**Pole-mounted vacuum circuit breaker for 12 kV overhead lines**

**Who needs it**
- Power utilities with long rural lines. Most faults there clear themselves, so the breaker must trip, reclose and stay in service without a visit.
- Line crews work it from the ground with a hook stick; a separate controller works it remotely.

**Ratings (IEC 62271-100)**
- Three phases, 12 kV, 630 A, 50 Hz
- Breaks 20 kA, makes 50 kA peak, carries 20 kA for 4 s
- Withstands 42 kV for 1 min and 75 kV impulse

**Duty**
- Open – 0.3 s – close-open – 180 s – close-open
- Ready for another closing within 15 s
- 10,000 operations

**Operation**
- Opens and closes without any supply; at most 250 N on the hook stick
- An open order wins at any moment, even during closing
- Position and readiness can be read from the ground

**Size and surroundings**
- At most 1,300 wide, 860 deep, 750 mm high; at most 180 kg
- Outdoors, -40 to +40 °C, IP65
- At least 300 mm creepage, and 200 mm of air between bare terminals of neighbouring phases
- 500 N vertical line load on each terminal

**Must fit**
- Cross-arms: four M16 bolts, 332 x 400 mm; or hanging from M12 cross bolts in pairs 104 mm apart, the pairs 400 mm apart
- Line lugs: two M12 bolts 40 mm apart, the first 20 mm from the terminal's end
- Controller: 220 V DC; current signals 600/5 A per phase and 20/1 A for their sum

**Business**
- 3,000 a year; a middle-priced product
- The maker is a switchgear builder with its own sheet-metal and machine shop. Its deburring drum takes small pieces only; edges of large sheets are brushed by hand.

---

**What the ratings ask of the copper and the contacts**

At 630 A a 20 mm copper rod (314 mm²) carries 2 A/mm². Taken without cooling, 20 kA for 4 s heats it by about 90 K, and the 300 mm² braids by about 100 K.

The 50 kA peak tries to blow the contacts apart. With one touching spot of 0.85 mm radius the force is about 10⁻⁷ x 50,000² x ln(22.5/0.85) = 820 N. Each contact spring gives 190 N/mm x 9 mm = 1,700 N when open, and 2,270 N once 3 mm of wipe has squeezed it. The contacts part by 9 mm.

**Fitting three phases into 860 mm**

Bare parts in air need about 120 mm at 75 kV. With the interrupters' metal ends 71 mm wide, a tank without barriers would be 3 x 71 + 4 x 120 = 693 mm deep. Cover and levers add 237 mm: 930 mm, too deep. I fill the tank with SF6 at 0.1 bar, which only insulates, and set the poles 135 mm apart between epoxy troughs. The tank is then 478 mm square. The price is a greenhouse gas that must be recovered before the lid is lifted. New EU switchgear up to 24 kV may not use it since 2026, so the buyer must say where the breaker will serve.

Outside, air is the insulator again, so the terminals stand 280 mm apart. Straight bushings at that pitch would make the tank about 770 mm deep, and the breaker 1,000. So only the middle pair is straight; the outer conductors are bent outward by 40 degrees.

The interrupters lie on their sides, between left and right bushings. Upright ones would need an extra conductor loop in each phase.

**A thin tank that holds pressure and vacuum**

A rupture disc limits the gas to 0.7 bar, and the tank is pumped empty before filling. A plain 3 mm wall of 450 mm span would see 0.31 x 0.07 x 450²/3² = 490 MPa. At 6 mm it would be 120 MPa, but walls and floor would weigh 26 kg more. Ribs of 35 x 6 mm on 3 mm sheet weigh about 7 kg, so I take those. With them I calculate 190 MPa at 0.7 bar; vacuum is harder (see the weak spots).

The sheet is stainless 304. It resists weather, and a magnetic wall round single conductors would heat up. Two laser-cut, bent halves meet in the floor, and flat end walls close them. The lid's 7 mm cord is squeezed to 5.2 mm on metal stops, so the nuts can't crush it.

**One moving shaft through the wall**

Three push rods would need three sliding gas seals. One turning shaft needs a single passage, with two lip seals back to back on a hardened, ground length of stainless 420. It turns 40 degrees; cranks, glass-epoxy links and rockers drive the contacts.

When closed, the links load the shaft with about 2,270 x 39/45 x 3 = 5.9 kN. Held only at its ends, the 25 mm shaft would bend about 2 mm in the middle and lose over half of the wipe there. Two glass-epoxy stays tie it to the rockers' pivot rod. Their eccentric bushes are turned until the shaft runs free, and are then bonded.

**Closing by hand, opening at any moment**

A magnetic actuator has fewer pieces, but with no supply a crew couldn't close it. A spring can be charged by lever or motor. Closing must squeeze the contact springs (18 J) and stretch the opening spring (22 J). The closing spring pulls 750 to 2,200 N over 50 mm and so stores 74 J; the rest covers friction and motion.

A cam acting straight on the main shaft would block opening during the stroke. Here the cam presses a roller at the knee of a toggle, whose foot stands on a latched plate. Release the plate and the toggle folds, wherever the cam stands. The cam's dwell holds the breaker closed while the spring is recharged, so it can open, reclose and open again from stored energy. While the OPEN ring is held, a pin blocks the closing latch.

One pull moves the ratchet two teeth, or 30 degrees; the 198 degrees to charged take six or seven pulls, as the spring turns the last 18 by itself. At 45 N m on the camshaft the ring needs 45 x 35/40 / 0.25 = 160 N, perhaps 180 N with friction. The 20 rpm gear motor drives through 4:1 gears, so even a full turn takes 12 s.

Opening frees up to 40 J. An oil dashpot takes most of it, and a polyurethane sleeve on a frame post stops the shaft.

**Bushings that carry the line**

Each bushing is epoxy gelled round its conductor, with six silicone sheds moulded on. Four nuts and a die-cast ring clamp its collar with about 9 kN. Some 0.8 kN of that goes into squeezing the O-ring, so the collar stays flat up to 8,200 x 0.112/8 x 1.40 = 161 N m. A vertical 500 N acts 289 mm out and bends it with 145 N m. On the outer bushings it also twists the collar with 500 x 0.145 = 73 N m, which friction and a dowel hold; the dowel alone would press on the epoxy with 73/0.046/(8 x 8) = 25 MPa.

**Processes at 3,000 a year**

- Tank walls, feet, levers and mechanism plates are laser-cut, and bent where needed. This needs no dies of their own, and changes stay cheap.
- The 24 seat lugs in each breaker make 72,000 a year, which pays for a blanking die.
- The cover is deep-drawn from 304, with 50 mm corners and a 22 mm front edge. A welded box would have seams to seal and polish.
- Clamp rings and shaft flanges are die-cast aluminium, with draft on their walls.
- The pole support is gelled epoxy. One piece locates all three poles, and its trough walls taper for the mould.
- Latches, ratchets and cam are hardened steel. The small spring posts are turned from free-cutting steel.
- Most small sheet pieces are tumbled. Lid, end walls, cover and feet are too large for the drum, so their edges are brushed to 0.25 mm.

**What I buy**

Gear motor, switches, counter, braids, bearings, sprag clutch, seals, rupture disc, valves, glass feedthrough, control socket, terminal strips, desiccant, getters and fasteners.

**Order of assembly**

1. Weld the tank, bore both shaft housings in line, and leak-test.
2. Clamp in the bushings and bolt the current transformers over their inner ends.
3. Braze the interrupters, build the poles into their support and lower it in.
4. Pass the main shaft through the cranks, pin it, and set the stays.
5. Build and run in the mechanism on the bench; slide it over the shaft and bolt it on.
6. Set gap and wipe from above, then connect the braids.
7. Close lid and cover, fit levers and pointers, evacuate, fill and test; add side frames and hanger.

**Check against the brief**

- Heating at 630 A, making, breaking, 4 s current, voltage withstand: to be tested.
- Opening and closing without supply: lever and springs need none, but closing with stiff grease isn't shown yet (see the weak spots).
- Reclosing sequence: the stored energy allows it; timing to be tested. Ready within 15 s: 12 s at rated motor speed; at low voltage and -40 °C to be tested.
- 10,000 operations: to be tested.
- Hook-stick pull: about 180 N for charging and an estimated 100 N for switching; to be tested.
- Open order wins: met by the OPEN ring, at any cam angle, but for a padlock wrongly hung at CLOSE (see below). The trip coil is fed through an auxiliary contact that makes only as the breaker closes, so an electric order given early in the stroke has to wait for it: not met. Before release the trip coil must obey an open order through the whole closing stroke, even one that was standing before it, and a close order that outlasts the stroke must not close the breaker again. Whether the trip coil bears that has to be worked out, and opening during the stroke is to be tested.
- Pointers readable from the ground: to be tested.
- Size: met, 1,160 x 776 x 667 mm over terminals, levers and hanger, of 1,300 x 860 x 750.
- Mass: estimated at 140 to 160 kg with gas; to be weighed.
- Cold and IP65: to be tested.
- Creepage: met, about 370 mm on the middle bushings, where 300 are asked. Very heavy pollution at 31 mm/kV would ask 372.
- Air between terminals: met, 280 - 39 = 241 mm, over the 200 asked.
- Vertical line load: not shown. It takes 145 of 161 N m, but with 9 % less clamping force the collar already lifts, and the nuts' friction scatters more than that. Before release the least force has to be worked out and the clamping made stronger to suit; then to be tested.
- Mounting, line and controller connections: met. Feet: M16 slots at 332 x 400 mm; hanger: 13 mm sleeves 104 mm apart, pairs 400 mm apart; pads: 13 mm holes 20 and 60 mm from the end; socket: 220 V DC, 600/5 A and 20/1 A.
- Price: not costed.

Weak spots:

- A horizontal 500 N in the worst direction on an outer terminal gives 162 N m, so that collar is at the point of lifting. The buyer must be asked for the horizontal load, and the stronger clamping sized for it.
- Under vacuum the skin of the bushing walls may slightly pass first yield; they need another rib, or a sum that shows no lasting bend, and the first tanks must be measured.
- With stiff grease I estimate only 3 J to spare at the end of closing. Friction at -40 °C has to be measured; if it takes more, closing spring and motor must grow.
- The counter works only while the control supply is on.
- The breaker is no isolator, so the line must be isolated elsewhere for service.

**A lock on the switching lever, but not yet on the close order**

Without a lock someone could close the breaker onto a crew. So a padlock goes through a tab on the switching lever and a stainless hasp welded to the cover. Their 9 mm holes meet only at OPEN, where the lever's pin blocks the closing latch. At rest each piece covers the other's hole, so that no padlock can get in the way of the OPEN ring. Only while someone holds the lever at CLOSE does its hole come free below the hasp; a padlock hung there would block the OPEN ring, so the hasp still needs a tongue some 15 mm downward, on the side toward the lever's shaft: it covers the hole there too, and leaves the shackle room beside it at OPEN. A 6 mm shackle lets the lever back by 2.5 of its 12 degrees; the closing latch can then turn by 5 degrees, and needs 17 to let go. A pull of 250 N on the locked CLOSE ring puts 250 x 142/69 = 510 N on the hasp; whether the cover's 2.5 mm sheet bears that without a dent is to be tested.

One need is still missed: a close order that stands while the lever is locked burns the close coil, and closes the breaker when the lever is unlocked. Before release it has to be worked out how such an order is cut off, and kept off until it is given anew. The model still lacks this, the hasp's tongue, and also the stronger clamping and the changes to the open and close orders that the check against the brief asks for.

design.py (build123d, millimetres) builds the pieces and their assembly, and ends with product, the parts list, where each made piece names the folder of its shop programs. Its other words: bodies: what moves as one, the first standing still; joins: how the copies of a body hold; joints: a tree, each at 0 in the pose drawn; stops: copies that meet at the end of a range; loops: pins that close a linkage; couples: gears, screws, belts and cables; followers: pushed along until they touch; springs: their two ends; order: each copy with the way it comes from, and how far; show: about six seconds of the product at work; stands: false if it is held, hung or bolted down; mounted: what a wall, door or bench holds; yearly: how many are made in a year; spec: the ratings, loads, sizes and flows of such a product; drives: what moves each axis; harnesses: wires and cables with their ends, holds and runs, cut to length; fills: oil, gas, sand, potting or vacuum in a vessel, not drawn; tolerances: datums, sizes and fits that matter, by piece. Part 1 of 7:

FILE: design.py
"""Outdoor pole-mounted vacuum circuit breaker, 12 kV 630 A, drawn open and discharged."""

import math

from build123d import *


# ---------------------------------------------------------------- plane geometry
def polar(radius, angle, centre=(0, 0)):
    return (centre[0] + radius * math.cos(math.radians(angle)), centre[1] + radius * math.sin(math.radians(angle)))


def heading(a, b):
    return math.degrees(math.atan2(b[1] - a[1], b[0] - a[0]))


def swung(point, angle, centre=(0, 0)):
    """A point of a piece, once the piece is turned by angle and its origin set on centre."""
    return polar(math.hypot(*point), heading((0, 0), point) + angle, centre)


def seen_from(origin, point):
    return (point[0] - origin[0], point[1] - origin[1])


def corner_angle(a, b, opposite):
    return math.degrees(math.acos((a * a + b * b - opposite * opposite) / (2 * a * b)))


def crossing(a, first, b, second, side=1):
    """The point at these distances from a and b: left of the way from a to b, or right of it."""
    return polar(first, heading(a, b) + side * corner_angle(first, math.dist(a, b), second), a)


SIDES = (-1, 1)
ORIGIN = (0, 0)
PLAY = 0.06  # off a running shaft
TIGHT = 0.03  # on a pressed one
PITCH = {3: 0.5, 4: 0.7, 5: 0.8, 6: 1, 8: 1.25, 10: 1.5, 12: 1.75}  # ISO metric coarse
TAP_DRILL = {3: 2.5, 4: 3.3, 5: 4.2, 6: 5, 8: 6.8, 10: 8.5, 12: 10.2}
CLEAR = {4: 4.5, 5: 5.5, 6: 7, 8: 9, 10: 11}  # ISO 273 clearance holes
E_CLIP = {4: (9, 4, 0.7, 3.4), 6: (12, 6, 0.7, 5.2), 8: (16, 8, 1, 6.9), 12: (23, 12, 1.3, 10.4)}  # DIN 6799: outside, groove, thickness, gap
E_GROOVE = {d: size[2] + 0.05 for d, size in E_CLIP.items()}  # width
MOUTH = 0.3  # a hole's lead-in
EDGE_BREAK = 0.25  # brushed onto the cut edges of sheet that is too large to tumble
DOWEL_GRIP = 0.02  # off the reamer for a pressed dowel

# ---------------------------------------------------------------- tank, lid, feet
# The gas stands at 0.1 bar, and at 0.3 when hot. At the rupture disc's 0.7 bar no stress is over 190 MPa, and the lid's cord keeps
# two thirds of its squeeze. Pumped empty for filling, no wall moves more than 1.1: the floor bends at 175 MPa, the feet at 200,
# and the skin of the bushing walls at 240, two thirds of what would make a hinge in the sheet.
TANK_HALF = 239
TANK_WALL = 3
TANK_BEND = 5
TANK_IN = TANK_HALF - TANK_WALL
FLOOR_Z = 70
RIM_Z = 520
RIM_WIDE = 35
RIM_HIGH = 30
RIM_T = 4
RIM_HALF = TANK_HALF + RIM_T
WALL_RIB = (35, 6)
RINGS_Z = (317, 415)  # here the ribs run all round the tank
END_RIB_Z = 170  # on the end walls only; the seats stiffen the bushing walls
END_RIB_TIP = 7
GASKET_T = 4
GASKET_GAP = 2.5
COVER_STOP = (12, 8)  # outside and bore
LID_CORD = 7
LID_CORD_HALF = 217
LID_CORD_CORNER = 20
LID_STOP = (16, 10)  # outside and bore
LID_GAP = 5.2
LID_RIB = (410, 6, 30)
LID_RIBS_Y = (-200, -110, -40, 40, 110, 200)
LID_T = 4
LID_Z = RIM_Z + LID_GAP
LID_CORNER = 6
LID_HOLE = 10
LID_BEADS = ((-135, 245), (0, 310), (135, 245))  # y, length
BEAD_WIDE = 8
BEAD_HIGH = 2
LID_STUD_X = 230
LID_STUD_Y = (-222, -74, 74, 222)
LID_STUDS = [(s * LID_STUD_X, y) for s in SIDES for y in LID_STUD_Y]
STRIP_WIDE = 24
STRIP_T = 6
STRIP_TOP = LID_Z + LID_T + STRIP_T
STIFFENER_WIDE = 30
STIFFENER_T = 3
HOOK_X = 221
HOOK_Y = -35
HOOK_HIGH = 70
HOOK_REACH = 42
HOOK_RISE = 3
HOOK_WIDE = 40
HOOK_T = 4
FOOT_WEB_X = 140
FOOT_WIDE = 44
FOOT_TOP_WIDE = 32
FOOT_T = 4
FOOT_SLOT_X = 166
FOOT_SLOT_Y = -270
FOOT_PITCH = 400
FOOT_END = 25
FOOT_TAIL = 25  # height of its web under the rear wall
FOOT_SLOT = (20, 18)
FOOT_TIE_Y = -234
EARTH_Y = -212
EARTH_Z = 96
EARTH_SQUARE = 28
EARTH_CORNER = 2
EARTH_LONG = 40
EARTH_PLATE_D = 40
EARTH_PLATE_AT = (-214, 99)  # x, z
BOSS_D = 20
BOSS_HIGH = 12
BOSS_THREAD = 10
PILLAR_D = 14
PILLAR_HIGH = 31
PILLAR_TAP = (8, 14, 18)  # thread, its depth, drilled depth
EARTH_TAP = (12, 25, 31)
STEM_TAP = (12, 19, 25)
STUB_TAP = (6, 13, 16)
FILL_AT = (-150, 450)  # x, z
RUPTURE_AT = (0, 366)  # x, z
DESICCANT_AT = (-90, 366)  # x, z
FEEDTHROUGH_AT = (-158, 262)  # x, z
FEEDTHROUGH_PINS = [polar(9, 45 * k) for k in range(8)]
FEEDTHROUGH_ENDS = (-14, 16)
FEEDTHROUGH_D = 30
FEEDTHROUGH_GLASS = (25, 6)  # diameter, thickness
FEEDTHROUGH_PIN = 2
FILL_HOLE = 6
RUPTURE_HOLE = 40
WELD_GAP = 0.2  # on the bore of a piece that is welded in

# ---------------------------------------------------------------- side frames and hanger
FLAT_WIDE = 25
FLAT_T = 4
RAIL_T = 6
RAIL_X = 390
RAIL_Y = 205
RAIL_Z = 475
LUG_HOLE_X = 269
LUG_LONG = 42
BRACE_Z = 324
BRACE_TOP_X = 371
BRACE_FOOT = (LUG_HOLE_X, BRACE_Z)
BRACE_HEAD = (BRACE_TOP_X, RAIL_Z - 3)
HANGER_T = 4
HANGER_HALF = 104
HANGER_Z = 612
HANGER_LEG = 27
HANGER_FRONT = -320
HANGER_PLATE_Y = RIM_HALF + BOSS_HIGH
HANGER_FOOT_Z = 488
HANGER_FOOT_HALF = 76
HANGER_BOLT_X = 57
HANGER_BOLT_Z = 504
CLEVIS_LONG = 138
CLEVIS_WIDE = 40
CLEVIS_HIGH = 55
CLEVIS_BOLT_X = 52
CLEVIS_BOLT_Z = 41
CLEVIS_PITCH = 400
HANGER_SLEEVE = (22, 13)  # outside and bore
CLEVIS_Y = [HANGER_FRONT + CLEVIS_WIDE / 2 + k * CLEVIS_PITCH for k in (0, 1)]
TAG_T = 1
NAMEPLATE = (88, 108)
NAMEPLATE_Z = 547
RIVET_HOLE = 2.1
NAMEPLATE_RIVETS = [(a * 39, b * 49) for a in SIDES for b in SIDES]

# ---------------------------------------------------------------- mechanism cover and what it carries
COVER_Z = 293
COVER_WIDE = 404
COVER_HIGH = 304
COVER_T = 2.5
COVER_CORNER = 50
COVER_EDGE = 22
COVER_ROOT = 10
COVER_BACK = -TANK_HALF - GASKET_GAP
COVER_FACE = -438
COVER_FLANGE = (476, 384)
COVER_FLANGE_CORNER = 86
COVER_STUDS = [*[(x, s * 180) for s in SIDES for x in (-125, 0, 125)],
               *[(s * x, z) for s in SIDES for x, z in ((224, -130), (226, 0), (224, 130))]]
LEVER_AT = (-128, 354)  # x, z
MAIN_AT = (128, 354)  # x, z
FLAG_AT = (-34, 230)  # x, z
HANDLE_AT = (41, 221)  # x, z
COVER_SHAFTS = (LEVER_AT, MAIN_AT, FLAG_AT, HANDLE_AT)
STUB_D = 16  # every shaft leaves the cover at this size
SQUARE = 11  # and ends in this square
SQUARE_HOLE = SQUARE + 0.2
FLANGE_D = 75
FLANGE_T = 5
FLANGE_SPIGOT = 28
FLANGE_LONG = 14
BACKING_T = 5
FLANGE_THREAD = 5
FLANGE_SCREWS = [polar(28, a) for a in (90, 210, 330)]
FLANGE_GROOVE = (65.2, 71, 1.5)  # inside, outside, depth, for an O-ring 66 x 2
SCREW_SEAL = (10, 5.7, 1)  # outside, bore, thickness
LEVER_WIDE = 30
LEVER_T = 5
LEVER_HUB = (30, 10)  # diameter, length
RING_D = 64
RING_WIRE = 6
LEVER_REACH = 250
LEVER_ANGLE = 157.5
LEVER_Y = -461
LEVER_JOGGLE = (95, 130, 6)
LEVER_TAG = 170
HANDLE_REACH = 142
HANDLE_Y = -459
HANDLE_JOGGLE = (16, 38, 10)
HANDLE_TAG = 73
TAG = (54, 26)
TAG_RIVET = 22
HASP_AT = (65, -22)  # the padlock's hole in the switching lever
HASP_HOLE = 9
HASP_EDGE = 11  # from the hole to the edges of the lever's tab
HASP = (34, 3)  # outside width and thickness
HASP_RISE = (-19, 12)  # its lower and upper edge, from its hole
HASP_OUT = COVER_FACE - HANDLE_Y + HANDLE_JOGGLE[2] - 3  # it stands 3 behind the lever
POINTER_T = 2
POINTER_Y = -452
POINTER_LONG = 104
POINTER_ANGLE = 208
POINTER_JOGGLE = (42, 52, -6)
FLAG_LONG = 70
FLAG_ANGLE = 259
POSITION_PLATE = (68, 136)
POSITION_PLATE_AT = (47, 341)
CHARGE_PLATE = (118, 26)
CHARGE_PLATE_AT = (-19, 170)
WARNING_PLATE = (66, 48)
WARNING_PLATE_AT = (-110, 221)
PLUG_AT = (-157, 188)
PLUG_D = 27
PLUG_HOLE = 20  # the counter is read through it
COUNTER = (26, 22, 34)
COUNTER_FLANGE = 4
COUNTER_STUDS = [(0, s * 16) for s in SIDES]
VALVE_AT = (60, -345)  # x, y
SOCKET_AT = (-118, -376)  # x, y
SOCKET_PAD_D = 76
SOCKET_PAD_T = 8
SOCKET_HOLE = 38
SOCKET_SPIGOT = 36
SOCKET_RECESS = (41.4, 1.5)  # for an O-ring 36 x 2
SOCKET_THREAD = 4
SOCKET_SCREWS = [polar(32, a) for a in (0, 90, 180, 270)]
SOCKET_BACK = 14
SOCKET_PINS = [ORIGIN] + [polar(6.5, 60 * k) for k in range(6)] + [polar(12.5, 30 * k) for k in range(12)]
BOX_OUT = 70
BOX_FRONT = -412
BOX_LONG = 152
BOX_Z = 207
BOX_HIGH = 156
BOX_T = 1.5
BOX_EAVE = 3
BAR_HOLES = 52
BOX_BAR = (20, 6, 130)
BOX_SCREW_OUT = BOX_BAR[0] / 2 - GASKET_GAP
BOX_SEAL = (4.5, 5.5)  # how far its gasket reaches out and in from the outside of the walls
BOX_THREAD = 5
BOX_BLOCK_AT = (-350, 291)  # y, z
WINDOW_AT = (-303, 262)  # y, z
WINDOW_HOLE = 60
CT_PLUG = (18, 60, 26)
GROMMET_AT = (-383, 228)  # y, z
GROMMET_HOLE = 16
PE_STUD_AT = (-55, -380)  # x, y, inside the cover's floor
COVER_TIE_AT = (-55, -414)  # x, y, inside the cover's floor

# ---------------------------------------------------------------- bushings and current transformers
SPAN = 1160
POLE_PITCH = 135
TERMINAL_PITCH = 280
BUSHING_Z = 198
POLES = (-POLE_PITCH, 0, POLE_PITCH)
ROD_D = 20
ROD_BEND = 25
SPLAY = 40
KNEE_X = 292
PAD_T = 0.4 * ROD_D
PAD_WIDE = 1.96 * ROD_D
PAD_EDGE = 0.6  # radius
PAD_LONG = 81  # bar end 40 lies on 80 of it
PAD_BLEND = 1.2 * ROD_D  # the run-out that the flattening die leaves
PAD_HOLE = 13  # bar end 40, for two M12
PAD_HOLE_END = 20  # bar end 40
PAD_HOLE_PITCH = 40  # bar end 40
TAIL_X = 175
TAIL_D = 56
INNER_PAD_X = 145
INNER_HOLE_X = 160
INNER_HOLE = 11
SEAT_D = 116
SEAT_T = 12
SEAT_BORE = 60
SEAT_RECESS = (70.4, 3.1)
SEAT_DOWEL = (8, 16)  # half of it stands in the seat
SEAT_DOWEL_AT = 46
COLLAR_D = 114
COLLAR_X = TANK_HALF + SEAT_T
COLLAR_T = 18
CUSHION_T = 1
CLAMP_X = COLLAR_X + COLLAR_T + CUSHION_T
NECK_D = 92
CLAMP_T = 6
CLAMP_D = 130
CLAMP_BORE = 102
CLAMP_SKIRT = 17
CLAMP_WALL = 7
CLAMP_FLARE = 2  # inside the skirt, so that the ring passes a splayed bushing's knee
CLAMP_GUSSET = (66, 78)  # between these radii the gussets run out into the ears
CLAMP_POCKET = ((79, 5), (63.5, 11))  # between an ear's two gussets: radius and half width at each end
CLAMP_EAR = (11, 20, 12)  # radii at its tip, at its root, and of its blends
CLAMP_GATE = (12, 2)
CLAMP_BOLTS = [(a * 30, b * 70) for a in SIDES for b in SIDES]
CLAMP_REACH = math.hypot(*CLAMP_BOLTS[0])
CLAMP_STUD = (8, 40)
SEAT_LUG = (9, 15, 8)  # radius round the stud, half width at the seat, thickness
SLEEVE_LONG = 156
SLEEVE_ROOT = 68
SLEEVE_NOSE = 44
CORE_ROOT = 58
CORE_NOSE = 36
SLEEVE_STRAIGHT = 18  # from the knee
SLEEVE_SPLAYED = 60  # from the knee
SHEDS = 6
SHED_FIRST = 10
SHED_PITCH = 22
SHED_D = 105
SHED_STEP = 4
SEAM = (0.8, 0.4)  # width and height of the ridge where the moulds of bushing and sheds part
CT_X = 195
CT_WIDE = 39
CT_BORE = 60
CT_D = {0: 132, 2 * POLE_PITCH: 116}  # by the straight length: phase ring, and residual race track
CT_SKIN = 3
CT_COPPER = 3  # from the core to the outside of its winding
CT_ROOM = 0.75  # a side, inside the winding, for the core's coat and the scatter of both
CT_EAR_Z = 78
CT_EAR_T = 10
CT_WIRE = 1.6
CT_TERMINALS = (26, 42)
CT_TOP = 80
CT_INSERT = (9, 16)
CT_TAP = (4, 7.5, 10)
CT_CUP = (1.7, 3)
LOOM_Z = 304  # height of the transformer leads
LOOM_OFF = 8.5  # their distance from the wall
TIE_MOUNT = (26, 8, 4)
LOOM_LEFT_Y = (50, -85, -206)
LOOM_FRONT_X = (-205, -105, 0, 105, 195)

# ---------------------------------------------------------------- poles
POLE_Z = 180
BOTTLE_X = -103
GAP = 9
WIPE = 3
STEM_D = 22
STEM_HEAD_D = 42
STEM_HEAD = 4
TERMINAL_D = 32  # the fixed stem's outer end, M32 x 1.5
TERMINAL_LONG = 20
TERMINAL_THREAD = (1.5, 9)  # pitch, length
TERMINAL_FLATS = 28
TERMINAL_TAP = (10, 29, 33)  # deep, for the furnace leaves the copper soft; the bolt takes 30 N m
TERMINAL_NUT = (36, 4)  # flats, height
STEM_COLLAR = (28, 1.5)  # diameter, thickness
CONTACT_D = 45
CONTACT_T = 8
SPIGOT_D = 12
SPIGOT = 2
CERAMIC_D = 76
CERAMIC_BORE = 64
CERAMIC_LONG = 48
CUP_DEEP = 12
CUP_T = 1
SHIELD_RING_T = 1
SHIELD_COLLAR = 2.4
# along an interrupter, from the wall that it bears on
RING_S = STEM_HEAD + CUP_DEEP + CERAMIC_LONG
BOTTLE_LONG = RING_S + SHIELD_RING_T + CERAMIC_LONG + CUP_DEEP
CONTACT_S = 48
MOVING_S = CONTACT_S + GAP + CONTACT_T
SHIELD_D = 60
SHIELD_T = 1
SHIELD_S = 28
SHIELD_LONG = 56
SHIELD_MOUTH = 48
BRAZE_GAP = 0.1
BELLOWS_S = MOVING_S + STEM_HEAD + SHIELD_T
BELLOWS_D = 40
BELLOWS_BORE = 29
BELLOWS_LONG = BOTTLE_LONG - CUP_T - BELLOWS_S
GUIDE_D = 27
GUIDE_LONG = 24
GUIDE_FLANGE = 3
GUIDE_FLANGE_D = 44
STEM_FLAT = 10
STEM_OVERRUN = 3  # room for the stem past open, while the main lever squeezes its buffer
STEM_FLAT_S = BOTTLE_LONG - GUIDE_LONG - STEM_OVERRUN
CLAMP_LONG = 24
CLAMP_WIDE = 50
CLAMP_UNDER = 16
CLAMP_SCREW_Y = 18
CLAMP_SLIT = 2
CLAMP_CORNER = 2
CLAMP_THREAD = 8
CLAMP_OVER = BUSHING_Z + PAD_T / 2 - POLE_Z
END_WALL = 14
STRAP_T = 6
STRAP_HOLE = 12
# Braids and their ends have round edges, and the pads' screws round heads and domed nuts: at 75 kV the field there is 8 kV/mm at most,
# and the gas bears 9.8.
BRAID_EDGE = 2.9  # radius
BRAID_CORNER = 16  # radius
BRAID_RISE = 24
BRAID_BEND = (15, 9)  # middle radius of the moving and of the fixed braid's bends
PAD_LUG = (12, 13)  # a pressed end's length behind its hole, and beyond it
STEM_LUG = (16, 19)
STEM_LUG_X = BOTTLE_X - TERMINAL_LONG
LOOP_TOP = 58  # the fixed braid's, over the pole's axis
MOVING_CLAMP_X = 50
STEM_END_X = MOVING_CLAMP_X + CLAMP_LONG / 2
SPRING_CUP_T = 3
CONTACT_SPRING = (38, 6.5, 45, 54)  # outside, wire, fitted, free
TRUNNION_LONG = 16
TRUNNION_HIGH = 40
TRUNNION_WIDE = 39
TRUNNION_PIN = 10
TRUNNION_X = STEM_END_X + SPRING_CUP_T + CONTACT_SPRING[2] + TRUNNION_LONG / 2
NUTS_S = TRUNNION_X + TRUNNION_LONG / 2 - STEM_END_X
STUD_THREADS = ((-17, 3), (NUTS_S - 3, NUTS_S + 18))  # along the contact stud, from the stem's end
STUD_FLATS = (8, 5)  # across, length
STUD_HOLE = 12.2
ROCKER_AT = (TRUNNION_X - (GAP + WIPE) / 2, POLE_Z - 38)
ROCKER_T = 5
ROCKER_Y = 20
PIVOT_D = 14
ROCKER_ARM = polar(50, 170)
LINK_Y = 27
LINK_T = 6
LINK_WIDE = 24
LINK_PIN = 10
MAIN_SWING = 40
MAIN_D = 25
CRANK_WIDE = 20
CRANK_ARM = polar(40, 299.5)
LINK_TOP = swung(CRANK_ARM, 0, MAIN_AT)
LINK_FOOT = swung(ROCKER_ARM, 0, ROCKER_AT)
SUPPORT_Z = FLOOR_Z + TANK_WALL + BOSS_HIGH
SUPPORT_FLOOR = 13
SUPPORT_TOP = 226
SUPPORT_END = 138
TROUGH_HALF = 45
TROUGH_WALL = 8
CHEEK_X = 97
CHEEK_Y = 25.5
SADDLE_X = -5
SUPPORT_DRAFT = 1.2
SUPPORT_ROOT = 3
BETWEEN_POLES = [s * POLE_PITCH / 2 for s in SIDES]
SUPPORT_BOLTS = [(x, y) for x in (-85, 80) for y in BETWEEN_POLES]
STAY_T = 10
STAY_EYES = (15, 25)  # radii, on the pivot rod and on the main shaft
MAIN_BUSH_SEAT = 28
STAY_SEAT = 34
STAY_THROW = 1
STAY_COLLAR = (39, 5)  # diameter, length
STAY_TOP = polar(STAY_THROW, 180, MAIN_AT)

# ---------------------------------------------------------------- mechanism
# The closing spring stores 74 J, charged at up to 45 N m. Over their gap the contacts close at a mean 0.6 m/s, and open at 1.2 m/s
# (0.95 at -40 deg C); the dashpot leaves the buffer 2 to 5 of 30 J. Against hot gas 9 N m still hold the shaft open.
# The mechanism is trip-free. The cam presses on the knee of a toggle, which stands on the latch plate's heel and lifts the main lever;
# the cam's dwell keeps the breaker closed, also while the spring is recharged. The latch plate lies still on its half shaft from before
# the stroke. Let go at any point of it, the heel gives way and the breaker opens. At the end of a charging the knee falls into the cam's
# pocket, and the latch plate is reset. With stiff grease (friction 0.18) 3 J are left at the end of the stroke.
# The trip latch holds 700 N and lets go at 1500 N mm if it runs dry; at 70 % of 220 V its coil strikes it, and pushes with 2100.
# A depth w runs toward the viewer from the front face of the rear plate; angles are counter-clockwise from the front.
PLATE_T = 5
PLATE_GAP = 80
PLATE = (380, 284)
PLATE_CORNER = 44
MECH_Y = -TANK_HALF - BOSS_HIGH - PLATE_T
FRONT_W = PLATE_GAP + PLATE_T
COVER_W = MECH_Y - COVER_FACE
PLATE_BOLTS = [(x, z) for x in (-165, 165) for z in (182, 404)]
CAM_AT = (38, 335)
CAMSHAFT_D = 20
KEY_WIDE = 6
KEY_LONG = 70
KEY_W = 3
KEYWAY_WIDE = KEY_WIDE + 0.05  # DIN 6885, D10
KEYWAY_TO = CAMSHAFT_D / 2 + 2.8  # from the axis
KEYSEAT_AT = CAMSHAFT_D / 2 - 3.5  # from the axis
CHARGED = 198  # camshaft angle at which the prop meets the close latch, 18 past the spring's dead centre
# Camshaft angles, and the main shaft's degrees for each degree there. From where the contacts touch, at 256, the slope follows the
# spring's torque.
CAM_RISE = (209, 347)
CAM_SLOPE = ((201, 0.4), (CAM_RISE[0], 0.4), (216, 0.76), (254, 0.24), (280, 0.24), (300, 0.22), (320, 0.15), (CAM_RISE[1], 0))
CAM_NOSE = 2.2  # radius, at the end of the dwell
CAM_SPARE = 12  # with the spring charged, the dwell reaches so far past the closed breaker's roller
POCKET_PLAY = 2.5  # under the reset roller
OVERRUN = 2  # a post stops the main shaft so far past closed
ROLLER_D = 24
ROLLER_WIDE = 12
NEEDLE_BORE = 12  # shaft diameter, inside the needles
NEEDLE_OD = 16  # outside diameter, once pressed in
NEEDLE_L = 10  # width
NEEDLE_NEEDLE = 1.5  # needle diameter
NEEDLE_N = 22  # needles
NEEDLE_WALL = 0.5  # cup wall
ARM_T = 6
CAM_T = 10
RATCHET_T = 8
PAWL_T = 7
GEAR_T = 9
BAR_T = 4
SHIM_T = 4
END_PLAY = 0.25
STACK_W = 1.6  # from the front plate to the stack on the camshaft
STACK_SHIM = (28, 20, 1)  # DIN 988; picked from 0.2 to 2 by the stack's measured height, to leave 0.2 to 0.4 of end play
CLIP_GROOVE = (23.9, 1.3)
FLAG_CAM_W = CLIP_GROOVE[1] + STACK_SHIM[2]
PROP_W = FLAG_CAM_W + BAR_T
CAM_W = 22
TOGGLE_W = CAM_W + CAM_T / 2  # the middle plane of cam, roller, main lever and latch plate
CARRIER_W = 41.3
HAND_W = 47.5
MOTOR_W = 59.5
GEAR_W = 68
BUSH_SEATS = (23, 18, 14)
NOSE_D = 62
SHOULDER = 1.1  # a shaft's shoulder stands this far from a plate
SLEEVE_D = 30
SHIM_D = 36
# The camshaft's rear bearing is a sprag clutch. It holds the charge; after closing, the camshaft runs on until the spring has taken up
# what is left over, and is held where it comes to rest, so that nothing falls back on a pawl.
BACKSTOP = (47, 30, 14)  # CSK20P: outside, inner ring, width
BACKSTOP_SEAT = BACKSTOP[0] - 0.02  # N6
BACKSTOP_KEY = (14, 4, 2.5)  # DIN 6885-3: length, height, depth of its seat
CAMSHAFT_TAIL = BACKSTOP[2] + 1.5  # behind the circlip groove; it closes the keyseat
KEYSEATS = ((KEY_LONG, KEYSEAT_AT, KEY_W + KEY_LONG / 2),
            (BACKSTOP_KEY[0], CAMSHAFT_D / 2 - BACKSTOP_KEY[2], -CAMSHAFT_TAIL / 2))  # length, floor, middle
BACKSTOP_SPIGOT = 56
BACKSTOP_BODY = 62
BACKSTOP_FLANGE = (86, 5)  # diameter, thickness
BACKSTOP_LIP = (42, 1.5)  # bore, thickness
BACKSTOP_SCREWS = [polar(37, 60 * k + 30) for k in range(6)]
HALF_D = STUB_D - PLAY
HALF_JOURNAL = 12
HALF_ROOT = 0.5
HALF_REST = 17  # the turn that lets a latch go
HALF_TURN = 32  # the turn to the stop
NOTCH_WIDE = 12
NOTCH_WAY = -26
NOTCH_FLOOR = -1.5  # from the axis
NOTCH_ROOT = 1
LATCH_OVER = 0.5  # a latch reaches so far past the axis of its half shaft, so that its ground flank lies flat on the round
LATCH_TIP = 0.5  # radius
PROP_LONG = 78
CLOSE_WAY = 245
CLOSE_AT = polar(PROP_LONG - LATCH_OVER, CLOSE_WAY, CAM_AT)
PROP_ANGLE = CLOSE_WAY - math.degrees(math.asin(HALF_D / 2 / (PROP_LONG - LATCH_OVER))) - CHARGED
TRIP_AT = (108, 260.5)
TRIP_ANGLE = 78
# The latch plate's places hold while it lies on its half shaft.
LATCH_T = 8
LATCH_W = TOGGLE_W - LATCH_T / 2
LATCH_LONG = 67
LATCH_WAY = -6  # from the half shaft to the pivot
LATCH_AT = polar(LATCH_LONG - LATCH_OVER, LATCH_WAY, TRIP_AT)
LATCH_ANGLE = LATCH_WAY + 180 - math.degrees(math.asin(HALF_D / 2 / (LATCH_LONG - LATCH_OVER)))
LATCH_RAMP = ((66, -8, 50), (63.8, -16, 3))  # radius, angle from the tip, rounding: on the way back it eases the half shaft aside
LATCH_BACK = 128  # direction of the edge that meets the reset buffer
LATCH_GAP = 1  # reset, the latch plate stands so many degrees off its half shaft
LATCH_OVERRUN = 3  # tripped, it stands so far off the buffer under it
LATCH_HUB = 15  # radius
LATCH_SPACER = (20, 17)  # outside and bore
LATCH_EAR = polar(26, 255)
HEEL_ARM = 23
HEEL_WAY = 194
HEEL = polar(HEEL_ARM, HEEL_WAY)
MAIN_ARM = polar(37, 178)
MAIN_TAIL = (60, 78, 9)  # length, direction, half width
MAIN_LEVER_W = TOGGLE_W - ROLLER_WIDE / 2
TOGGLE_PIN = NEEDLE_BORE
TOGGLE_BORE = TOGGLE_PIN + 0.05
TOGGLE_TENON = 10
TOGGLE_RIVET = (12, 0.8)  # diameter, height
TOGGLE_EYE = 11  # radius, on main lever and latch plate
TOGGLE_WIDE = 20
TOGGLE_T = 3
COUPLER_LONG = 38
STRUT_LONG = 111
COUPLER_OFF = ROLLER_WIDE / 2 + END_PLAY  # from the middle plane to a link's inner face
STRUT_OFF = COUPLER_OFF + TOGGLE_T + END_PLAY
COUPLER_AT = swung(MAIN_ARM, 0, MAIN_AT)


def knee(turn):
    """The latched toggle's roller, at an angle of the main shaft."""
    return crossing(swung(HEEL, 0, LATCH_AT), STRUT_LONG, swung(MAIN_ARM, -turn, MAIN_AT), COUPLER_LONG)


DWELL = math.dist(CAM_AT, knee(MAIN_SWING))  # from the camshaft to the middle of the roller
ROLLER_AT = crossing(CAM_AT, DWELL, COUPLER_AT, COUPLER_LONG, -1)
HEEL_AT = crossing(LATCH_AT, HEEL_ARM, ROLLER_AT, STRUT_LONG)
LATCH_FALL = heading(LATCH_AT, HEEL_AT) % 360 - HEEL_WAY  # the latch plate's turn when the breaker trips
TEETH = 24
RATCHET_R = 34
RATCHET_ROOT = 30
TOOTH_PITCH = 360 / TEETH
TOOTH = [(RATCHET_ROOT, 0, 0.5), (RATCHET_R, 0, 0.3), (RATCHET_R, 1.5, 1)]  # radius, angle and rounding of each corner
PAWL_PIN = 8
PAWL_BOSS = 7.5
PAWL_LASH = 0.05
PEG_D = 3
PEG_SEAT = 2.8
PEG_HOOK = 4
# A pawl's places hold with its tip on the x axis.
DRIVE_PIVOT = polar(46, -45)
PAWL_POST = polar(52, -8)
DRIVE_EAR = polar(13, -15, DRIVE_PIVOT)
HAND_TOOTH = 60
MOTOR_TOOTH = 135
HAND_SPARE = 2.5  # at each end of a stroke of two teeth, for the pawl to fall in
HAND_STROKE = 2 * (TOOTH_PITCH + HAND_SPARE)
IDLE_TEETH = (15, 16)  # a plain land takes their place: the hand pawl runs idle on it once the spring is charged
IDLE_LAND = 31
LAST_TOOTH_LATE = 3.5  # the tooth after the land stands back, so that the last stroke ends short of the latch
DRIVE_TAIL = polar(22, -95, DRIVE_PIVOT)
KICK_AT = polar(66, CHARGED + 70.5, CAM_AT)  # this pin throws the motor's pawl out, by its tail
LEVER_SWING = 40
LEVER_CRANK = 50
CRANK_ANGLE = 70
CRANK_HALF = 9
LEVER_EAR = polar(30, -30)
CARRIER_ARM = polar(57, 75)
MODULE = 2
WHEEL_TEETH = 60
IDLER_TEETH = 49
PINION_TEETH = 15
BACKLASH = 0.15
IDLER_WAY = 198
MOTOR_WAY = 250
IDLER_AT = polar(MODULE * (WHEEL_TEETH + IDLER_TEETH) / 2, IDLER_WAY, CAM_AT)
MOTOR_AT = polar(MODULE * (IDLER_TEETH + PINION_TEETH) / 2, MOTOR_WAY, IDLER_AT)
PINION_ANGLE = MOTOR_WAY + 180 + ((MOTOR_WAY - IDLER_WAY) * IDLER_TEETH + 180) / PINION_TEETH
MOTOR_D = 60
MOTOR_LONG = 88
MOTOR_SHAFT = 12
MOTOR_SPIGOT = 36
MOTOR_SCREWS = [polar(37, a) for a in (45, 135, 225, 315)]
# The flag lever drops off its cam 14 degrees past the spring's dead centre, and is lifted again by the closing stroke.
FLAG_SWING = 40
FLAG_ARM = polar(20, heading(FLAG_AT, IDLER_AT) - FLAG_SWING / 2)
FLAG_EAR = polar(28, 245)
FLAG_CAM = (18, 42)  # low and high radius
FLAG_DWELL = 205
FLAG_REACH = 104
FLAG_NOSE = 2  # radius
FLAG_NOSE_AT = crossing(IDLER_AT, FLAG_REACH, CAM_AT, FLAG_CAM[1] + FLAG_NOSE)
FLAG_DROP = heading(CAM_AT, crossing(IDLER_AT, FLAG_REACH - FLAG_NOSE - 3.5, CAM_AT, FLAG_CAM[1])) - CHARGED  # its direction at rest
SPRING_WAY = 189
SPRING_CRANK = 25
SPRING_W = 134
ANCHOR_D = 16
ANCHOR_SEAT = 17
CRANK_TIGHT = 0.05  # on the overhung crank pins
CRANK_COLLAR = (24, 4)  # diameter, thickness
CRANK_RIVET = (19, 1.5)  # diameter, height
CLOSING_PIN = polar(SPRING_CRANK, SPRING_WAY, CAM_AT)
CLOSING_ANCHOR = polar(216, SPRING_WAY, CAM_AT)
OPENING_WAY = 95
OPENING_ARM = polar(60, OPENING_WAY)
OPENING_NOSE = 14
OPENING_ANCHOR = (-85, 420)
ANCHORS = (CLOSING_ANCHOR, OPENING_ANCHOR)
OPENING_PIN = swung(OPENING_ARM, 0, MAIN_AT)
BOND_THREAD = 4
BOND_ON_ARM = polar(30, OPENING_WAY)
BOND_AT = (142, 320)
CT_EARTH_AT = (-112, 200)  # on the rear plate
BLOCK_T = 12
BLOCK_W = 91
LOBE_R = 42
LOBE_NOSE = 12
LOBE_LAG = 3  # the motor runs on until the spring has taken over
EAR_R = 4.5
SHORT_POST = 4
LOW_HOOK_W = 7
LONG_POST = 8
POST_TIP = 5
POST_HEAD = 2
POST_LEAD = 1.5
NECKS = {ANCHOR_D: 12, POST_TIP: 2.8, SHORT_POST: 2, PEG_D: 1.5}  # the groove for a spring's hook, by the size of the post
NECK_WIDE = {ANCHOR_D: 9, POST_TIP: 3, SHORT_POST: 3.5, PEG_D: 2.5}
# pull springs: outside, wire, coils, free length
CLOSING_SPRING = (56, 8, 13, 185)
OPENING_SPRING = (38, 5, 24, 170)
RETURN_SPRING = (12, 1.6, 24, 59)
PAWL_SPRING = (6, 0.6, 20, 23)
LATCH_SPRING = (7, 0.9, 22, 31)
LOCK_SPRING = (7, 0.7, 32, 35)
RESET_SPRING = (12, 1.8, 56, 122)
FLAG_SPRING = (7, 0.9, 72, 80)
# The main springs' last coils taper to small hooks, which bend at 750 and 680 MPa: the hook's radius, and the taper's length
CONED_ENDS = {CLOSING_SPRING: (12, 18), OPENING_SPRING: (9, 9)}
SPACER_D = 16
BUFFER_D = 28
BUFFER_BORE = 15.5
PLATE_HOLE = 9
PLATE_SINK = 2.24 * 8  # ISO 10642, where the opening arm passes over a post's screw
BUFFER_AT = swung((56, MAIN_TAIL[2] + BUFFER_D / 2), MAIN_TAIL[1], MAIN_AT)
OVERTRAVEL_AT = swung((42, -MAIN_TAIL[2] - SPACER_D / 2), MAIN_TAIL[1] - MAIN_SWING - OVERRUN, MAIN_AT)
RESET_BUFFER_AT = swung((45, -BUFFER_D / 2), LATCH_BACK - LATCH_GAP, LATCH_AT)
LEVER_STOPS = [swung((30, -CRANK_HALF - SPACER_D / 2), CRANK_ANGLE, LEVER_AT),
               swung((30, CRANK_HALF + SPACER_D / 2), CRANK_ANGLE + LEVER_SWING, LEVER_AT)]
HANDLE_STOP = (78, 205)
SPACERS = [*LEVER_STOPS, BUFFER_AT, OVERTRAVEL_AT, (-45, 170), HANDLE_STOP, RESET_BUFFER_AT]
RETURN_POST = (-124, 275)
RESET_POST = (10, 242)
FLAG_POST = (68, 186)

# ---------------------------------------------------------------- releases and interlock
# In a half shaft's own frame, the close latch's x points at the camshaft. Both are alike: each has the notch for either latch.
LATCHES = (CLOSE_AT, TRIP_AT)
LATCH_FRAMES = {"close": (CLOSE_WAY - 180, CLOSE_AT), "trip": (TRIP_ANGLE, TRIP_AT)}
RELEASE_W = 107
RELEASE_T = 7
ROCKER_W = 117
HANDLE_T = 8
HANDLE_ARM = 15
HANDLE_SWING = 12
FINGER = 4.5  # half the width of a release arm
FINGER_PIN = 6
TAIL_ANGLE = 123
COIL_ARM = -86
COIL_ARM_NOSE = 2
COIL_ARM_TIP = (50, COIL_ARM_NOSE - FINGER)
TAIL_EAR = polar(25, TAIL_ANGLE)
TAIL_POST = polar(50, 85)
TAIL_STOP = swung((16, -FINGER - FINGER_PIN / 2), TAIL_ANGLE)
BUFFER_POST = 12
LATCH_BUFFER = (22, 9.6, 11)  # outside, bore, length
LATCH_BUFFER_W = RELEASE_W + (RELEASE_T - LATCH_BUFFER[2]) / 2
ARM_STOP = swung((36, FINGER + LATCH_BUFFER[0] / 2), COIL_ARM + 2 * heading(ORIGIN, COIL_ARM_TIP) + HALF_TURN)
HAND_PUSH = {"close": 9.6, "trip": 48}  # where the switching lever's pins meet the arms
ROCKER_PINS = [swung(swung((HAND_PUSH[name], -FINGER - FINGER_PIN / 2), COIL_ARM), *frame) for name, frame in LATCH_FRAMES.items()]
BLOCKING_PIN = polar(56, -15, CLOSE_AT)  # just beyond the tip of the close latch's arm
FALL_BUFFER_AT = swung((50, LATCH_BUFFER[0] / 2), LATCH_ANGLE + LATCH_FALL + LATCH_OVERRUN, LATCH_AT)
LOCK_T = 3
LOCK_W = CARRIER_W - LOCK_T - 0.2
LOCK_FLAT = 4  # from the half shaft's axis
# The cuts in a half shaft: direction, floor, middle and root radius
HALF_CUTS = {"close notch": (NOTCH_WAY, NOTCH_FLOOR, PROP_W + ARM_T / 2, NOTCH_ROOT),
             "trip notch": (NOTCH_WAY + LATCH_WAY - TRIP_ANGLE, NOTCH_FLOOR, TOGGLE_W, NOTCH_ROOT),
             "flat": (180, LOCK_FLAT, LOCK_W + LOCK_T, HALF_ROOT)}
LOCK_SWING = 4
LOCK_OVERRUN = 2.5  # while the main lever squeezes its buffer
LOCK_HOLE = 17
LOCK_WALL = 5
LOCK_PLAY = 0.7
LOCK_PIN = polar(42, 156)  # on the main lever
LOCK_TOE = seen_from(CAM_AT, polar(FINGER_PIN / 2 + LOCK_WALL, 290, swung(LOCK_PIN, 0, MAIN_AT)))
LOCK_EAR = polar(52, CLOSE_WAY - LOCK_SWING / 2)
LOCK_POST = (47, 252)

# ---------------------------------------------------------------- close and trip coils
# A height runs up the plunger's axis from the underside of the yoke.
COILS_OFF = (22, 25)  # close and trip coil, from their half shafts
COIL_STROKE = 12
COIL_RUN = 3.5  # the plunger runs free so far; there it pulls 85 N at 70 % of 220 V
COIL_PULL = 75  # newtons, at the start of the stroke
COIL_AMPS = 0.25  # rms of 3.6 A for 60 ms in every 12 s, the time of a charging
YOKE_WIDE = 42
YOKE_HIGH = 48
YOKE_T = 5
YOKE_BACK = 26
YOKE_EARS = 26
TUBE_D = 20
TUBE_BORE = 18
PLUNGER_D = 17.8
POLE_FACE = 26
POLE_MOUTH = 17
POLE_CONE = 5.5
CORE_SPIGOT = 12
CORE_HEAD = 1.2
PUSH_ROD_D = 5
PUSH_ROD_TENON = 4
PUSH_ROD_TIP = 89.5
CORE_BORE = PUSH_ROD_D + 0.1
PLUNGER_TOP = POLE_FACE + POLE_CONE - COIL_STROKE
BOBBIN_HUB = 1.5
BOBBIN_WALL = 1.5
BOBBIN_ROOT = 0.6
WINDING_D = 38
WINDING_WIRE = 0.28
WINDING_TURNS = 2300
COIL_W = FRONT_W + YOKE_BACK
COILS_AT = [(x + off, z + (off * math.sin(slope) - FINGER - PUSH_ROD_D / 2) / math.cos(slope) + PUSH_ROD_D / 2 - PUSH_ROD_TIP - COIL_RUN)
            for off, (way, (x, z)) in zip(COILS_OFF, LATCH_FRAMES.values()) for slope in [math.radians(way + COIL_ARM)]]
YOKE_HOLES = [(x + s * YOKE_EARS, z + YOKE_HIGH / 2) for x, z in COILS_AT for s in SIDES]

# ---------------------------------------------------------------- opening dashpot
# Along its axis, z runs from the mouth of the body toward the opening arm.
POT_SQUARE = 25
POT_LONG = 100
POT_BORE = 16
POT_DRILL = 15.7
POT_REAMED = 45
POT_DRILLED = 56
POT_STROKE = 12
POT_OVERRUN = 4  # the buffer gives 3 at most
POT_ROD = 8
PISTON_T = 6
PISTON_D = POT_BORE - 0.2  # the oil is throttled in this gap
PISTON_LAND = 1  # so short that cold oil brakes little harder than warm
GLAND_D = 22
GLAND_HEAD = 6
GLAND_SEAT = 8
GLAND_NOSE = 11
FOAM_BORE = 10.6
FOAM_LONG = 12
ROD_SEAL = (14, 4)  # outside, width
POT_SPRING = (14, 1.2, 7, 40)  # outside, wire, coils, free length
POT_SCREWS = (-68, -90)
POT_DOWEL = -79
POT_TIP = GLAND_HEAD + POT_OVERRUN + 1
POT_AT = (OPENING_PIN[0] - OPENING_NOSE - POT_TIP, OPENING_PIN[1])
POT_HOLES = [(POT_AT[0] + z, POT_AT[1]) for z in POT_SCREWS]
POT_DOWEL_AT = (POT_AT[0] + POT_DOWEL, POT_AT[1])
PISTON_BACK = -GLAND_SEAT - FOAM_LONG - POT_STROKE - PISTON_T

# ---------------------------------------------------------------- switches, board and terminals
SWITCH_W = FRONT_W + 30
SWITCH_EARS = 33
BOARD = (62, 96)
BOARD_T = 1.6
BOARD_AT = (-156, 222)
BOARD_LIFT = 8
BOARD_HOLE = 3.2
BOARD_CORNER = 2
BOARD_HOLES = [(a * (BOARD[0] / 2 - 4), b * (BOARD[1] / 2 - 4)) for a in SIDES for b in SIDES]
BOARD_PLUGS = {"J1": ("COM", "CLOSED", "OPEN", "TRIP", "CLOSE", "0V", "+220V", "+220V", "CHARGED"),
               "J2": ("COM", "CLOSED", "OPEN", "TR+", "0V", "CL+", "PUMP", "CL_OUT", "0V"),
               "J3": ("MOT+", "0V", "CL_OUT", "CL_FREE", "CHARGED")}
BLOCK_AT = (177, 236)
CUTOFF_AT = (CAM_AT[0], CAM_AT[1] + LOBE_R + 9)
CUTOFF_HOLES = ((17.4, 5.15), (-4.8, -5.15))  # V3 microswitch, from its plunger's line
CUTOFF_TABS = (-5.5, 0, 5.5)
CUTOFF_END = 20.2
CUTOFF_POLE = 10.3  # the width of each of its two poles
WAFERS_Z = [6.5 + 8 * k for k in range(6)]
SWITCH_HALF = 23
SWITCH_TAB_X = 9
STRIP_POLES = [7 * k - 38.5 for k in range(12)]
STRIP_ENTRIES = (-6, 0, 6)
STRIP_HIGH = 20
TIES = {  # x, z, way
    "a": (-80, 196, 0), "b": (-40, 196, 0), "c": (-4, 215, 45), "d": (52, 241, 0), "e": (102, 226, -12), "k": (140, 221, 0),
    "f": (-126, 302, 70), "g": (-84, 372, 50), "h": (-45, 388, 0),
}
TIE_HOLE = 5.5
TIE_HOLES = [polar(s * 6, way + 90, (x, z)) for x, z, way in TIES.values() for s in SIDES]

# ---------------------------------------------------------------- shafts, pins and their places
BEARING_W = -17
SEAL_W = -35
REAR_BEARING_W = MECH_Y - TANK_IN + 10
FRONT_BEARING_D = 47
REAR_BEARING_D = 42
REAR_BEARING_SEAT = REAR_BEARING_D - 0.02  # N7
LIP_SEAL = (40, 7)  # diameter, width
BORE_GROOVE = (49.5, 1.85)  # diameter, width
REAR_HOUSING_D = 58
REAR_HOUSING_LONG = 22
REAR_HOUSING_BORE = 36
REAR_HOUSING_STEP = 10
BORE_LEAD = (0.7, 2)  # a seal's or bearing's lead-in, across and along
PIN_WAY = 35  # direction of the main shaft's cross pins
CAM_PIN_WAY = 135
HANDLE_PIN_WAY = 95
MAIN_PIN = 8
MAIN_PIN_SINK = 10  # countersunk, so that no edge cuts the lip seals on the way in
CAM_PIN = 6
HANDLE_PIN = 4
CRANK_BOSS = 20  # radius
CAM_BOSS = 18  # radius
HANDLE_BOSS = 12.5  # radius
LATCH_BOSS = 9  # radius
WELD_BOSS = 17  # radius
PROP_BOSS = 19  # radius
MAIN_PINS_W = [MECH_Y - y for y in POLES] + [TOGGLE_W, BLOCK_W + BLOCK_T / 2]
REAR_SEAT = 20
BEARING_GRIP = 0.01
BEARING_WIDE = 12
REAR_JOURNAL = (REAR_SEAT - 0.01, REAR_BEARING_W + BEARING_WIDE + 1)  # diameter and end; g6, it slides in its bearing

MAIN_SLIP = MAIN_D - 0.04
CLIP_T = 1.2
WELD_SEAT = 20
IDLER_BORE = 14
IDLER_PIN = 12
SHAFT_RINGS = (COVER_W - 4, COVER_W + 1)
SHAFT_GROOVE = (13, 2.7)  # diameter and width, for an O-ring 13 x 2
CAM_GROOVE = 19
PAWL_W = CARRIER_W + ARM_T + END_PLAY
MOTOR_PAWL_W = GEAR_W - END_PLAY - PAWL_T
PIVOT_BUSH = (12, 1)  # length and flange of the bush 16 in latch plate and flag lever
FLAG_LEVER_W = END_PLAY + PIVOT_BUSH[1]
LATCH_SPACER_W = LATCH_W + PIVOT_BUSH[0] - PIVOT_BUSH[1] + END_PLAY
HOOK_LIFT = END_PLAY + PAWL_T / 2  # a short post's groove, from the face that it stands on
FLAG_CRANK_W = LOW_HOOK_W + HOOK_LIFT
LONG_HOOK_W = PAWL_W + PAWL_T + HOOK_LIFT
LATCH_HOOK_W = RELEASE_W - HOOK_LIFT
LEVER_PIN = polar(LEVER_CRANK, CRANK_ANGLE, LEVER_AT)
CARRIER_PIN = swung(CARRIER_ARM, 0, CAM_AT)
HAND_PAWL_AT = swung(DRIVE_PIVOT, HAND_TOOTH, CAM_AT)
MOTOR_PAWL_AT = swung(DRIVE_PIVOT, MOTOR_TOOTH, CAM_AT)
FLAG_PIN = swung(FLAG_ARM, 0, FLAG_AT)
LATCH_STOPS = [swung(TAIL_STOP, *frame) for frame in LATCH_FRAMES.values()]
LATCH_BUFFERS = [swung(ARM_STOP, *frame) for frame in LATCH_FRAMES.values()]
LATCH_POSTS = [swung(TAIL_POST, *frame) for frame in LATCH_FRAMES.values()]
MOTOR_HOLES = [swung(p, 0, MOTOR_AT) for p in MOTOR_SCREWS]
SWITCH_HOLES = [(MAIN_AT[0] + s * SWITCH_EARS, MAIN_AT[1]) for s in SIDES]
BLOCK_HOLES = [(BLOCK_AT[0], BLOCK_AT[1] + s * BAR_HOLES) for s in SIDES]
M3_HOLES = [swung(p, 0, BOARD_AT) for p in BOARD_HOLES] + [swung(p, 180, CUTOFF_AT) for p in CUTOFF_HOLES]


# ---------------------------------------------------------------- sketch and feature helpers
def outline(*corners, mode=Mode.ADD):
    """A polygon in the open sketch; a corner (x, y, r) is rounded to r."""
    points, path = [Vector(c[0], c[1]) for c in corners], []
    for k, corner in enumerate(corners):
        here = points[k]
        if len(corner) < 3 or not corner[2]:
            path.append([here])
            continue
        back, on = (points[k - 1] - here).normalized(), (points[(k + 1) % len(points)] - here).normalized()
        half = math.radians(back.get_angle(on)) / 2
        leg, sag = corner[2] / math.tan(half), corner[2] / math.sin(half) - corner[2]
        path.append([here + back * leg, here + (back + on).normalized() * sag, here + on * leg])
    edges = []
    for run, following in zip(path, path[1:] + path[:1]):
        if len(run) == 3:
            edges.append(Edge.make_three_point_arc(*run))
        if (following[0] - run[-1]).length > 1e-6:
            edges.append(Edge.make_line(run[-1], following[0]))
    add(Face(Wire(edges)), mode=mode)


def bent_strip(line, thickness, radius):
    """The section of a strip bent along its middle line, in the open sketch."""
    left, right = [], []
    for k, point in enumerate(line):
        before = heading(line[k - 1], point) if k else heading(point, line[1])
        turn = (heading(point, line[k + 1]) - before + 180) % 360 - 180 if k < len(line) - 1 else 0
        reach = thickness / 2 / math.cos(math.radians(turn / 2))
        left.append((*polar(reach, before + turn / 2 + 90, point), turn and radius + thickness * (turn < 0)))
        right.append((*polar(reach, before + turn / 2 - 90, point), turn and radius + thickness * (turn > 0)))
    outline(*right, *reversed(left))


def web(*discs):
    """Discs (centre, radius), counter-clockwise, and the web between their tangents, in the open sketch."""
    corners = []
    for (a, ra), (b, rb) in zip(discs, discs[1:] + discs[:1]):
        normal = heading(a, b) - math.degrees(math.acos((ra - rb) / math.dist(a, b)))
        corners += [polar(ra, normal, a), polar(rb, normal, b)]
    edges = []
    for k, (centre, radius) in enumerate(discs):
        start, end = heading(centre, corners[2 * k - 1]), heading(centre, corners[2 * k])
        edges.append(Edge.make_three_point_arc(corners[2 * k - 1], polar(radius, start + (end - start) % 360 / 2, centre), corners[2 * k]))
        edges.append(Edge.make_line(corners[2 * k], corners[2 * k + 1]))
    add(Face(Wire(edges)))


def holes(d, *places):
    with Locations(*(places or [ORIGIN])):
        Circle(d / 2, mode=Mode.SUBTRACT)


def blend(sketch, radius):
    """Rounds the inside corners of the open sketch."""
    face = sketch.face()
    fillet([v for v in face.outer_wire().vertices() if sum(face.is_inside(polar(0.2, a, (v.X, v.Y))) for a in range(5, 360, 10)) > 19],
           radius)


def break_edges(part, size):
    """Chamfers the square-cut edges of the open part, but for those of round holes; a size of 0 leaves them as cut."""
    normals = {}
    for face in part.faces():
        for edge in face.edges():
            normals.setdefault(edge, []).append(face.normal_at(edge @ 0.5))
    if size:
        chamfer([edge for edge, ways in normals.items() if not edge.is_closed and abs(ways[0].dot(ways[-1])) < 0.1], size)


def keyed_bore():
    """The camshaft's bore with its DIN 6885 keyway along x."""
    holes(CAMSHAFT_D)
    Rectangle(KEYWAY_TO, KEYWAY_WIDE, align=(Align.MIN, Align.CENTER), mode=Mode.SUBTRACT)


def aim(point, direction, x=None):
    """A place whose z axis points along direction."""
    return Location(Plane(point, x_dir=x or ((0, 1, 0) if abs(Vector(direction).normalized().Y) < 1e-6 and direction[0] else (1, 0, 0)),
                          z_dir=direction))


def rod(d, start, direction, length, mode=Mode.ADD):
    with Locations(Location(Plane(start, z_dir=direction))):
        Cylinder(d / 2, length, align=(Align.CENTER, Align.CENTER, Align.MIN), mode=mode)


def drill(d, start, direction, depth):
    rod(d, start, direction, depth, Mode.SUBTRACT)


def tapped(start, direction, thread, depth, drilled):
    """A blind thread with its lead-in and the drill's point."""
    core = TAP_DRILL[thread] / 2
    with Locations(Location(Plane(start, z_dir=direction))):
        add(turned((0, 0), (thread / 2 + MOUTH, 0), (thread / 2, MOUTH), (thread / 2, depth), (core, depth), (core, drilled),
                   (0, drilled + 0.36 * core)), mode=Mode.SUBTRACT)


def cross_hole(d, z, angle, length=50):
    drill(d, (*polar(-length / 2, angle), z), (*polar(1, angle), 0), length)


def block(x, y, z, mode=Mode.ADD):
    with Locations((sum(x) / 2, sum(y) / 2, sum(z) / 2)):
        Box(abs(x[1] - x[0]), abs(y[1] - y[0]), abs(z[1] - z[0]), mode=mode)


def turned(*corners):
    """A solid of revolution about z, from corners (radius, z) or (radius, z, r)."""
    with BuildPart() as part:
        with BuildSketch(Plane.XZ):
            outline(*corners)
        revolve(axis=Axis.Z)
    return part.part


def stepped(start, *steps, bore=0, edge=0.5, mouth=0):
    """A chamfered shaft along z from start, through steps (diameter, end) or (diameter, end, lead-in); mouth: the bore's lead-in."""
    corners, z = [], start
    for k, (d, end, *lead) in enumerate(steps):
        for at, way in ((z, -1), (end, 1)):
            rise = d - steps[k + way][0] if 0 <= k + way < len(steps) else 0
            long = lead[0] if lead and rise > 0.6 * lead[0] else 0.5 if 0 < rise < 0.15 else 0
            deep = min(0.4 * long, rise / 2)
            corners += [(d / 2, at - way * long), (d / 2 - deep, at)][::way] if long else [(d / 2, at)]
        z = end
    first, last, inner = corners[0][0], corners[-1][0], bore / 2
    lead_ins = [(inner, z - mouth), (inner, start + mouth)] if mouth else []
    return turned((inner + mouth, start), (first - edge, start), (first, start + edge), *corners[1:-1], (last, z - edge), (last - edge, z),
                  (inner + mouth, z), *lead_ins)


def tube(outside, bore, length):
    return turned((bore / 2, 0), (outside / 2, 0), (outside / 2, length), (bore / 2, length))
